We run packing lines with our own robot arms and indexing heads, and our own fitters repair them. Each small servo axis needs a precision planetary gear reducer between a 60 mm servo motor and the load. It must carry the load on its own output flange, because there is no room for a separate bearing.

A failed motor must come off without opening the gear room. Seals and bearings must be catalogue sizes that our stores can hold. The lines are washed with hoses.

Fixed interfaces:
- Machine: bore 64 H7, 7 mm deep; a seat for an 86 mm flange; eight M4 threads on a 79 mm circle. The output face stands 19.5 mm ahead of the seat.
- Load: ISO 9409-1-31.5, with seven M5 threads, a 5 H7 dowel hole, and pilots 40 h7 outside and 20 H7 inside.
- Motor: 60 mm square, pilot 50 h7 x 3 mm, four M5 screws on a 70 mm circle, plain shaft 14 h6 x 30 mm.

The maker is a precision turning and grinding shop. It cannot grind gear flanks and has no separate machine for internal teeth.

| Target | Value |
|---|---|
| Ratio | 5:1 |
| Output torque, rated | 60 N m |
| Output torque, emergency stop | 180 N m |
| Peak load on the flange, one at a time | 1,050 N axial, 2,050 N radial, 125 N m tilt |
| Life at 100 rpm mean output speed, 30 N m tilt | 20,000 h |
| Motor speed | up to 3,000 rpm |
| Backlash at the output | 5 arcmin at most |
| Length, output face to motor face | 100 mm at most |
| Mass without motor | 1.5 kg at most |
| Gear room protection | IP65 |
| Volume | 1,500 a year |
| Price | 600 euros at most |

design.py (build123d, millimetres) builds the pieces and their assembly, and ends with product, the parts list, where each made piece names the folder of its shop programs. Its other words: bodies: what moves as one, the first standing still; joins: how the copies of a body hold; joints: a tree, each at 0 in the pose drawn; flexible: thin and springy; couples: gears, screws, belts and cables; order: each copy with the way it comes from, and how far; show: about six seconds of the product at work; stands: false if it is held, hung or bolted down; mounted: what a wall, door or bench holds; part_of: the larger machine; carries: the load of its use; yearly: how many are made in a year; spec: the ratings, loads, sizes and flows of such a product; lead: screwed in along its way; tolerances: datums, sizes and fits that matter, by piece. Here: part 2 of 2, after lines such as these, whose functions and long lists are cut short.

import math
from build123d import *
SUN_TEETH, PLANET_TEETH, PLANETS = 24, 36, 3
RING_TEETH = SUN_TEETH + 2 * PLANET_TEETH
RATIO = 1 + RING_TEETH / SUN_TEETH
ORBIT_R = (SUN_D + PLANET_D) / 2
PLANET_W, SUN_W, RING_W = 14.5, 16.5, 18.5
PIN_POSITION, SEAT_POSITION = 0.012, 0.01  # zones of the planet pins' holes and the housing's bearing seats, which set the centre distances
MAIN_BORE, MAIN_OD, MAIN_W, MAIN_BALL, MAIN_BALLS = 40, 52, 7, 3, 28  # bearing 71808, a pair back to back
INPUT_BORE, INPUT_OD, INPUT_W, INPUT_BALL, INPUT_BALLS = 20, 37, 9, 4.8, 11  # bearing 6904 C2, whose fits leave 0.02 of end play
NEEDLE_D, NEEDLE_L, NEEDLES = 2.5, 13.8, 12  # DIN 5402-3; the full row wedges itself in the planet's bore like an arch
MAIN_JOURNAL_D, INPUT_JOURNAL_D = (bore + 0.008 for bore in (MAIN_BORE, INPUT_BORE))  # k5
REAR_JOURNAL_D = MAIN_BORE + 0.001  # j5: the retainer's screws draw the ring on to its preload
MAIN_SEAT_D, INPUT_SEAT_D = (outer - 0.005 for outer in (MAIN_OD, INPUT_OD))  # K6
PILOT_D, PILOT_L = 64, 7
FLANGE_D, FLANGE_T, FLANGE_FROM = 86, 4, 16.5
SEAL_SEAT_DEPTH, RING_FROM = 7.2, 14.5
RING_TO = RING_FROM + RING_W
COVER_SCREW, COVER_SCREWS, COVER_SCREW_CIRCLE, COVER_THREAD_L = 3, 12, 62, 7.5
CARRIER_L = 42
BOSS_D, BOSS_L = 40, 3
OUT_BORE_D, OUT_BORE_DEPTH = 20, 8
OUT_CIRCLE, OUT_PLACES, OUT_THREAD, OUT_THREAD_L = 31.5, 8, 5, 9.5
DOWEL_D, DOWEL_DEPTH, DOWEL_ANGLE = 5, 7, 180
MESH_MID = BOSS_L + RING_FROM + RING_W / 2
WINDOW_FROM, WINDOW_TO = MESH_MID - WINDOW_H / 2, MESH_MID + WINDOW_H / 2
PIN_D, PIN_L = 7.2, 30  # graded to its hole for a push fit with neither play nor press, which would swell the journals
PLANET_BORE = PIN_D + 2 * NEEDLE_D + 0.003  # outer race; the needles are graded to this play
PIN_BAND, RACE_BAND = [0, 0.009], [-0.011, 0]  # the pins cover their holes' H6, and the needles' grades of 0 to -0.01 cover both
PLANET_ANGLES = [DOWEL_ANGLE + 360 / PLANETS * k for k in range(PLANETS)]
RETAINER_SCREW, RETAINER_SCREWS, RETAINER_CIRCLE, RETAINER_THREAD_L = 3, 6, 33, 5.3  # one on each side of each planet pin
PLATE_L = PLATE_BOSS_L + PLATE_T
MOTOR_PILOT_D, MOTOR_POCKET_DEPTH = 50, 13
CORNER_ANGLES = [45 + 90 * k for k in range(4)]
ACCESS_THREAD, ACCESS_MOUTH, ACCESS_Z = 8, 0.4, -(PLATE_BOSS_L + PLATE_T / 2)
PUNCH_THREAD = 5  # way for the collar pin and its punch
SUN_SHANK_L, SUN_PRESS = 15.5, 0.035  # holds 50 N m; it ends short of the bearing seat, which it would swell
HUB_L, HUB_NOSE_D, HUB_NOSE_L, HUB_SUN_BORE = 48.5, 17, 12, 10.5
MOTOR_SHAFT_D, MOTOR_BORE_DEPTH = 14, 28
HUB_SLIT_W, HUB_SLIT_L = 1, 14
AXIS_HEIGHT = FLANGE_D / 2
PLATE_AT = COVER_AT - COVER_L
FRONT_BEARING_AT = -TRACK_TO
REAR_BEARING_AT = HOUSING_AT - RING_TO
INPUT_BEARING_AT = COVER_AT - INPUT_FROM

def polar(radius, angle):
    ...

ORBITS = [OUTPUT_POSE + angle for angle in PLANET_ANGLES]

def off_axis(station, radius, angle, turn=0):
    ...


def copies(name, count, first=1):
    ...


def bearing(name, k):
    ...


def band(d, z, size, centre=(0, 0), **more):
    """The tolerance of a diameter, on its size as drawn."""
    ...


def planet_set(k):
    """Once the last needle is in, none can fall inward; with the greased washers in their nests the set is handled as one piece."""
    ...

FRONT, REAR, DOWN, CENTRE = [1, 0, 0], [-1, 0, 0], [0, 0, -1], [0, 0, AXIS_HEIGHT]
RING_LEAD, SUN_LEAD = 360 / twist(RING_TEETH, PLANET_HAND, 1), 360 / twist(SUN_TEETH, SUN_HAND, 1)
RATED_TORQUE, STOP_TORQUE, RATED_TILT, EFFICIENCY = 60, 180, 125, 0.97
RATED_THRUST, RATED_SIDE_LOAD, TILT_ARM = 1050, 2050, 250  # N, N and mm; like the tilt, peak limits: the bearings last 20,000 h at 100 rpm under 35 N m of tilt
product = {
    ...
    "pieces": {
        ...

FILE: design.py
        "Access plug screw": {"bought": f"ISO4026 M{ACCESS_THREAD}x{ACCESS_THREAD}", "finish": "nickel"},
        "Punch plug screw": {"bought": f"ISO4026 M{PUNCH_THREAD}x{PUNCH_THREAD}", "finish": "nickel"},
    },
    "bodies": {
        "housing": ["Ring housing-1"],
        "output": ["Planet carrier-1", *copies("Planet pin", PLANETS), *copies("Thrust washer", 2 * PLANETS), *copies("Carrier bearing inner ring", 2),
                   "Preload shim-1", "Bearing retainer-1", *copies("Retainer screw", RETAINER_SCREWS)],
        "input": ["Input hub-1", "Sun pinion-1", "Input bearing inner ring-1", "Hub shim-1", "Shaft circlip-1", "Clamp collar-1", "Collar pin-1", *copies("Clamp screw", 2)],
        **{f"planet {k + 1}": [f"Planet gear-{k + 1}", *copies("Needle", NEEDLES, NEEDLES * k + 1)] for k in range(PLANETS)},
    },
    "joins": [
        *[[ring, "Planet carrier-1", "press"] for ring in copies("Carrier bearing inner ring", 2)],
        *[[ring, "Ring housing-1", "press"] for ring in copies("Carrier bearing outer ring", 2)],  # a transition fit; the preload holds it on its shoulder
        ["Carrier bearing outer ring-2", "Rear cover-1", "press"],
        # The seals are drawn as fitted, without the oversize of their ribs and lips
        ["Output seal-1", "Ring housing-1", "press"],
        ["Input seal-1", "Rear cover-1", "press"],
        ["Input bearing outer ring-1", "Rear cover-1", "press"],  # a transition fit, between shoulder and shim
        ["Input bearing inner ring-1", "Input hub-1", "press"],
        ["Sun pinion-1", "Input hub-1", "press"],  # and bonded with retaining compound, which also seals the bore
        ["Shaft circlip-1", "Input hub-1", "snap"],
        ["Bore circlip-1", "Rear cover-1", "snap"],
        ["Clamp collar-1", "Input hub-1", "clamp"],  # tightened once the motor's shaft is in the hub, and before the motor's bolts
        ["Collar pin-1", "Clamp collar-1", "press"],
    ],
    "joints": [
        {"name": "input", "type": "hinge", "on": "housing", "moves": "input", "at": [INPUT_BEARING_AT - INPUT_W / 2, 0, AXIS_HEIGHT], "axis": FRONT},
        {"name": "output", "type": "hinge", "on": "housing", "moves": "output", "at": [-MESH_MID, 0, AXIS_HEIGHT], "axis": FRONT},
        *[{"name": f"planet {k + 1}", "type": "hinge", "on": "output", "moves": f"planet {k + 1}", "at": list(off_axis(-MESH_MID, ORBIT_R, orbit).position), "axis": FRONT}
          for k, orbit in enumerate(ORBITS)],
    ],
    "couples": [
        {"follows": "output", "drive": "input", "ratio": 1 / RATIO, "between": ["Planet gear-1", "Sun pinion-1"]},
        *[{"follows": f"planet {k + 1}", "drive": "output", "ratio": -RING_TEETH / PLANET_TEETH, "between": [f"Planet gear-{k + 1}", "Ring housing-1"]} for k in range(PLANETS)],
    ],
    "order": [
        *[planet_set(k) for k in range(PLANETS)],
        {"group": "carrier", "steps": [
            {"put": ["Planet carrier-1"]},
            {"put": bearing("Carrier", 1), "from": REAR, "travel": 40},  # warmed, to pass the rear journal
            *[{"put": [f"@planet set {k + 1}"], "from": [0, *polar(1, orbit)], "travel": 25} for k, orbit in enumerate(ORBITS)],
            {"put": copies("Planet pin", PLANETS), "from": REAR, "travel": 35}]},
        {"group": "input shaft", "steps": [
            {"put": ["Input hub-1"]},
            {"put": ["Sun pinion-1"], "from": FRONT, "travel": 25},
            {"put": bearing("Input", 1), "from": FRONT, "travel": 45},
            {"put": ["Hub shim-1"], "from": FRONT, "travel": 35},
            {"put": ["Shaft circlip-1"], "from": FRONT, "travel": 35}]},
        {"group": "cover", "steps": [
            {"put": ["Rear cover-1"]},
            {"put": ["Input seal-1"], "from": FRONT, "travel": 30},
            {"put": ["@input shaft"], "from": FRONT, "travel": 50},
            {"put": ["Cover shim-1"], "from": FRONT, "travel": 35},
            {"put": ["Bore circlip-1"], "from": FRONT, "travel": 35}]},
        {"put": ["Ring housing-1"]},
        {"put": ["@carrier"], "from": FRONT, "travel": 45, "lead": RING_LEAD, "at": CENTRE},
        {"put": bearing("Carrier", 2), "from": REAR, "travel": 15},
        {"put": ["Preload shim-1"], "from": REAR, "travel": 10},
        {"put": ["Bearing retainer-1"], "from": REAR, "travel": 10},
        {"put": copies("Retainer screw", RETAINER_SCREWS), "from": REAR, "travel": 12},
        {"put": ["O-ring-1"], "from": REAR, "travel": 12},
        {"put": ["@cover"], "from": REAR, "travel": 30, "lead": SUN_LEAD, "at": CENTRE},
        {"put": copies("Cover screw", COVER_SCREWS), "from": REAR, "travel": 20},
        {"put": ["Output seal-1"], "from": FRONT, "travel": 15},
        {"put": ["Motor plate-1"], "from": REAR, "travel": 20},
        {"put": copies("Plate screw", len(CORNER_ANGLES)), "from": REAR, "travel": 25},
        {"group": "collar", "steps": [
            {"put": ["Clamp collar-1"]},
            {"put": ["Clamp screw-1"], "from": [0, -1, 0], "travel": 25},
            {"put": ["Clamp screw-2"], "from": [0, 1, 0], "travel": 25}]},
        {"put": ["@collar"], "from": REAR, "travel": 20},
        {"put": ["Collar pin-1"], "from": [0, 1, 0], "travel": 25},
        {"put": ["Access plug screw-1"], "from": [0, -1, 0], "travel": 15},
        {"put": ["Access plug screw-2", "Punch plug screw-1"], "from": [0, 1, 0], "travel": 15},
    ],
    "show": [
        {"move": {"input": 360 * RATIO}, "seconds": 3.5},
        {"move": {"input": 270 * RATIO}, "seconds": 1.25},
        {"move": {"input": 180 * RATIO}, "seconds": 1.25},
    ],
    "stands": False,
    "mounted": ["Ring housing-1"],
    "part_of": "servo axis of a robot",
    "tolerances": {
        "Planet carrier": {"datums": [[ORBIT_R, 0, -CARRIER_L], [MAIN_JOURNAL_D / 2, 0, FRONT_BEARING_AT - MAIN_W / 2]], "features": [
            *[band(PIN_D, z, "H6", polar(ORBIT_R, angle), position=PIN_POSITION) for angle in PLANET_ANGLES for z in (PIN_D / 2 - WINDOW_FROM, -PIN_D / 2 - WINDOW_TO)],
            band(MAIN_JOURNAL_D, FRONT_BEARING_AT - MAIN_W / 2, "js5"), band(REAR_JOURNAL_D, REAR_BEARING_AT - MAIN_W / 2, "js5"),
            band(BOSS_D, -BOSS_L / 2, "h7"), band(OUT_BORE_D, -OUT_BORE_DEPTH / 2, "H7"), band(DOWEL_D, -DOWEL_DEPTH / 2, "H7", polar(OUT_CIRCLE / 2, DOWEL_ANGLE))]},
        "Ring housing": {"features": [
            *[band(MAIN_SEAT_D, z, "JS6", position=SEAT_POSITION) for z in (MAIN_W / 4 - RING_FROM, -MAIN_W / 4 - RING_TO)],
            band(PILOT_D, PILOT_L / 2 - FLANGE_FROM, "h7")]},
        "Planet pin": {"features": [band(PIN_D, PIN_L / 2, PIN_BAND)]},
        "Planet gear": {"features": [band(PLANET_BORE, PLANET_W / 2, RACE_BAND)]},
        "Sun pinion": {"features": [band(HUB_SUN_BORE + SUN_PRESS, -SUN_SHANK_L / 2, "js5")]},
        "Input hub": {"features": [band(HUB_SUN_BORE, -SUN_SHANK_L / 2, "JS5"), band(MOTOR_SHAFT_D, (HUB_SLIT_L + MOTOR_BORE_DEPTH) / 2 - HUB_L, "H6")]},
        "Motor plate": {"features": [band(MOTOR_PILOT_D, MOTOR_POCKET_DEPTH / 2 - PLATE_L, "H7")]},
    },
    "carries": [{"on": ["Planet carrier-1"], "newtons": RATED_THRUST, "way": REAR}],
    "spec": {
        "size": [PLATE_L - PLATE_AT, FLANGE_D, FLANGE_D],
        "grams": 1300,
        "ip": 65,  # of the gear room; plugs and sealant close the motor pocket
        "mates": [["Ring housing-1", "PCD 79"], ["Planet carrier-1", "PCD 31.5"], ["Motor plate-1", "PCD 70"]],
        "work": [{"drive": "input", "by": "motor", "out": "output", "travel": 360 / RATIO, "newtons": 1000 * RATED_TORQUE, "rated": 1000 * RATED_TORQUE / RATIO / EFFICIENCY}],
        "loads": [
            *[{"joint": "output", "newton_metres": torque} for torque in (RATED_TORQUE, STOP_TORQUE)],
            {"on": "Planet carrier-1", "newtons": RATED_THRUST, "way": FRONT, "at": CENTRE},
            {"on": "Planet carrier-1", "newtons": RATED_SIDE_LOAD, "way": DOWN, "at": CENTRE},
            {"on": "Planet carrier-1", "newtons": 1000 * RATED_TILT / TILT_ARM, "way": DOWN, "at": [TILT_ARM - MESH_MID, 0, AXIS_HEIGHT]}],
    },
}
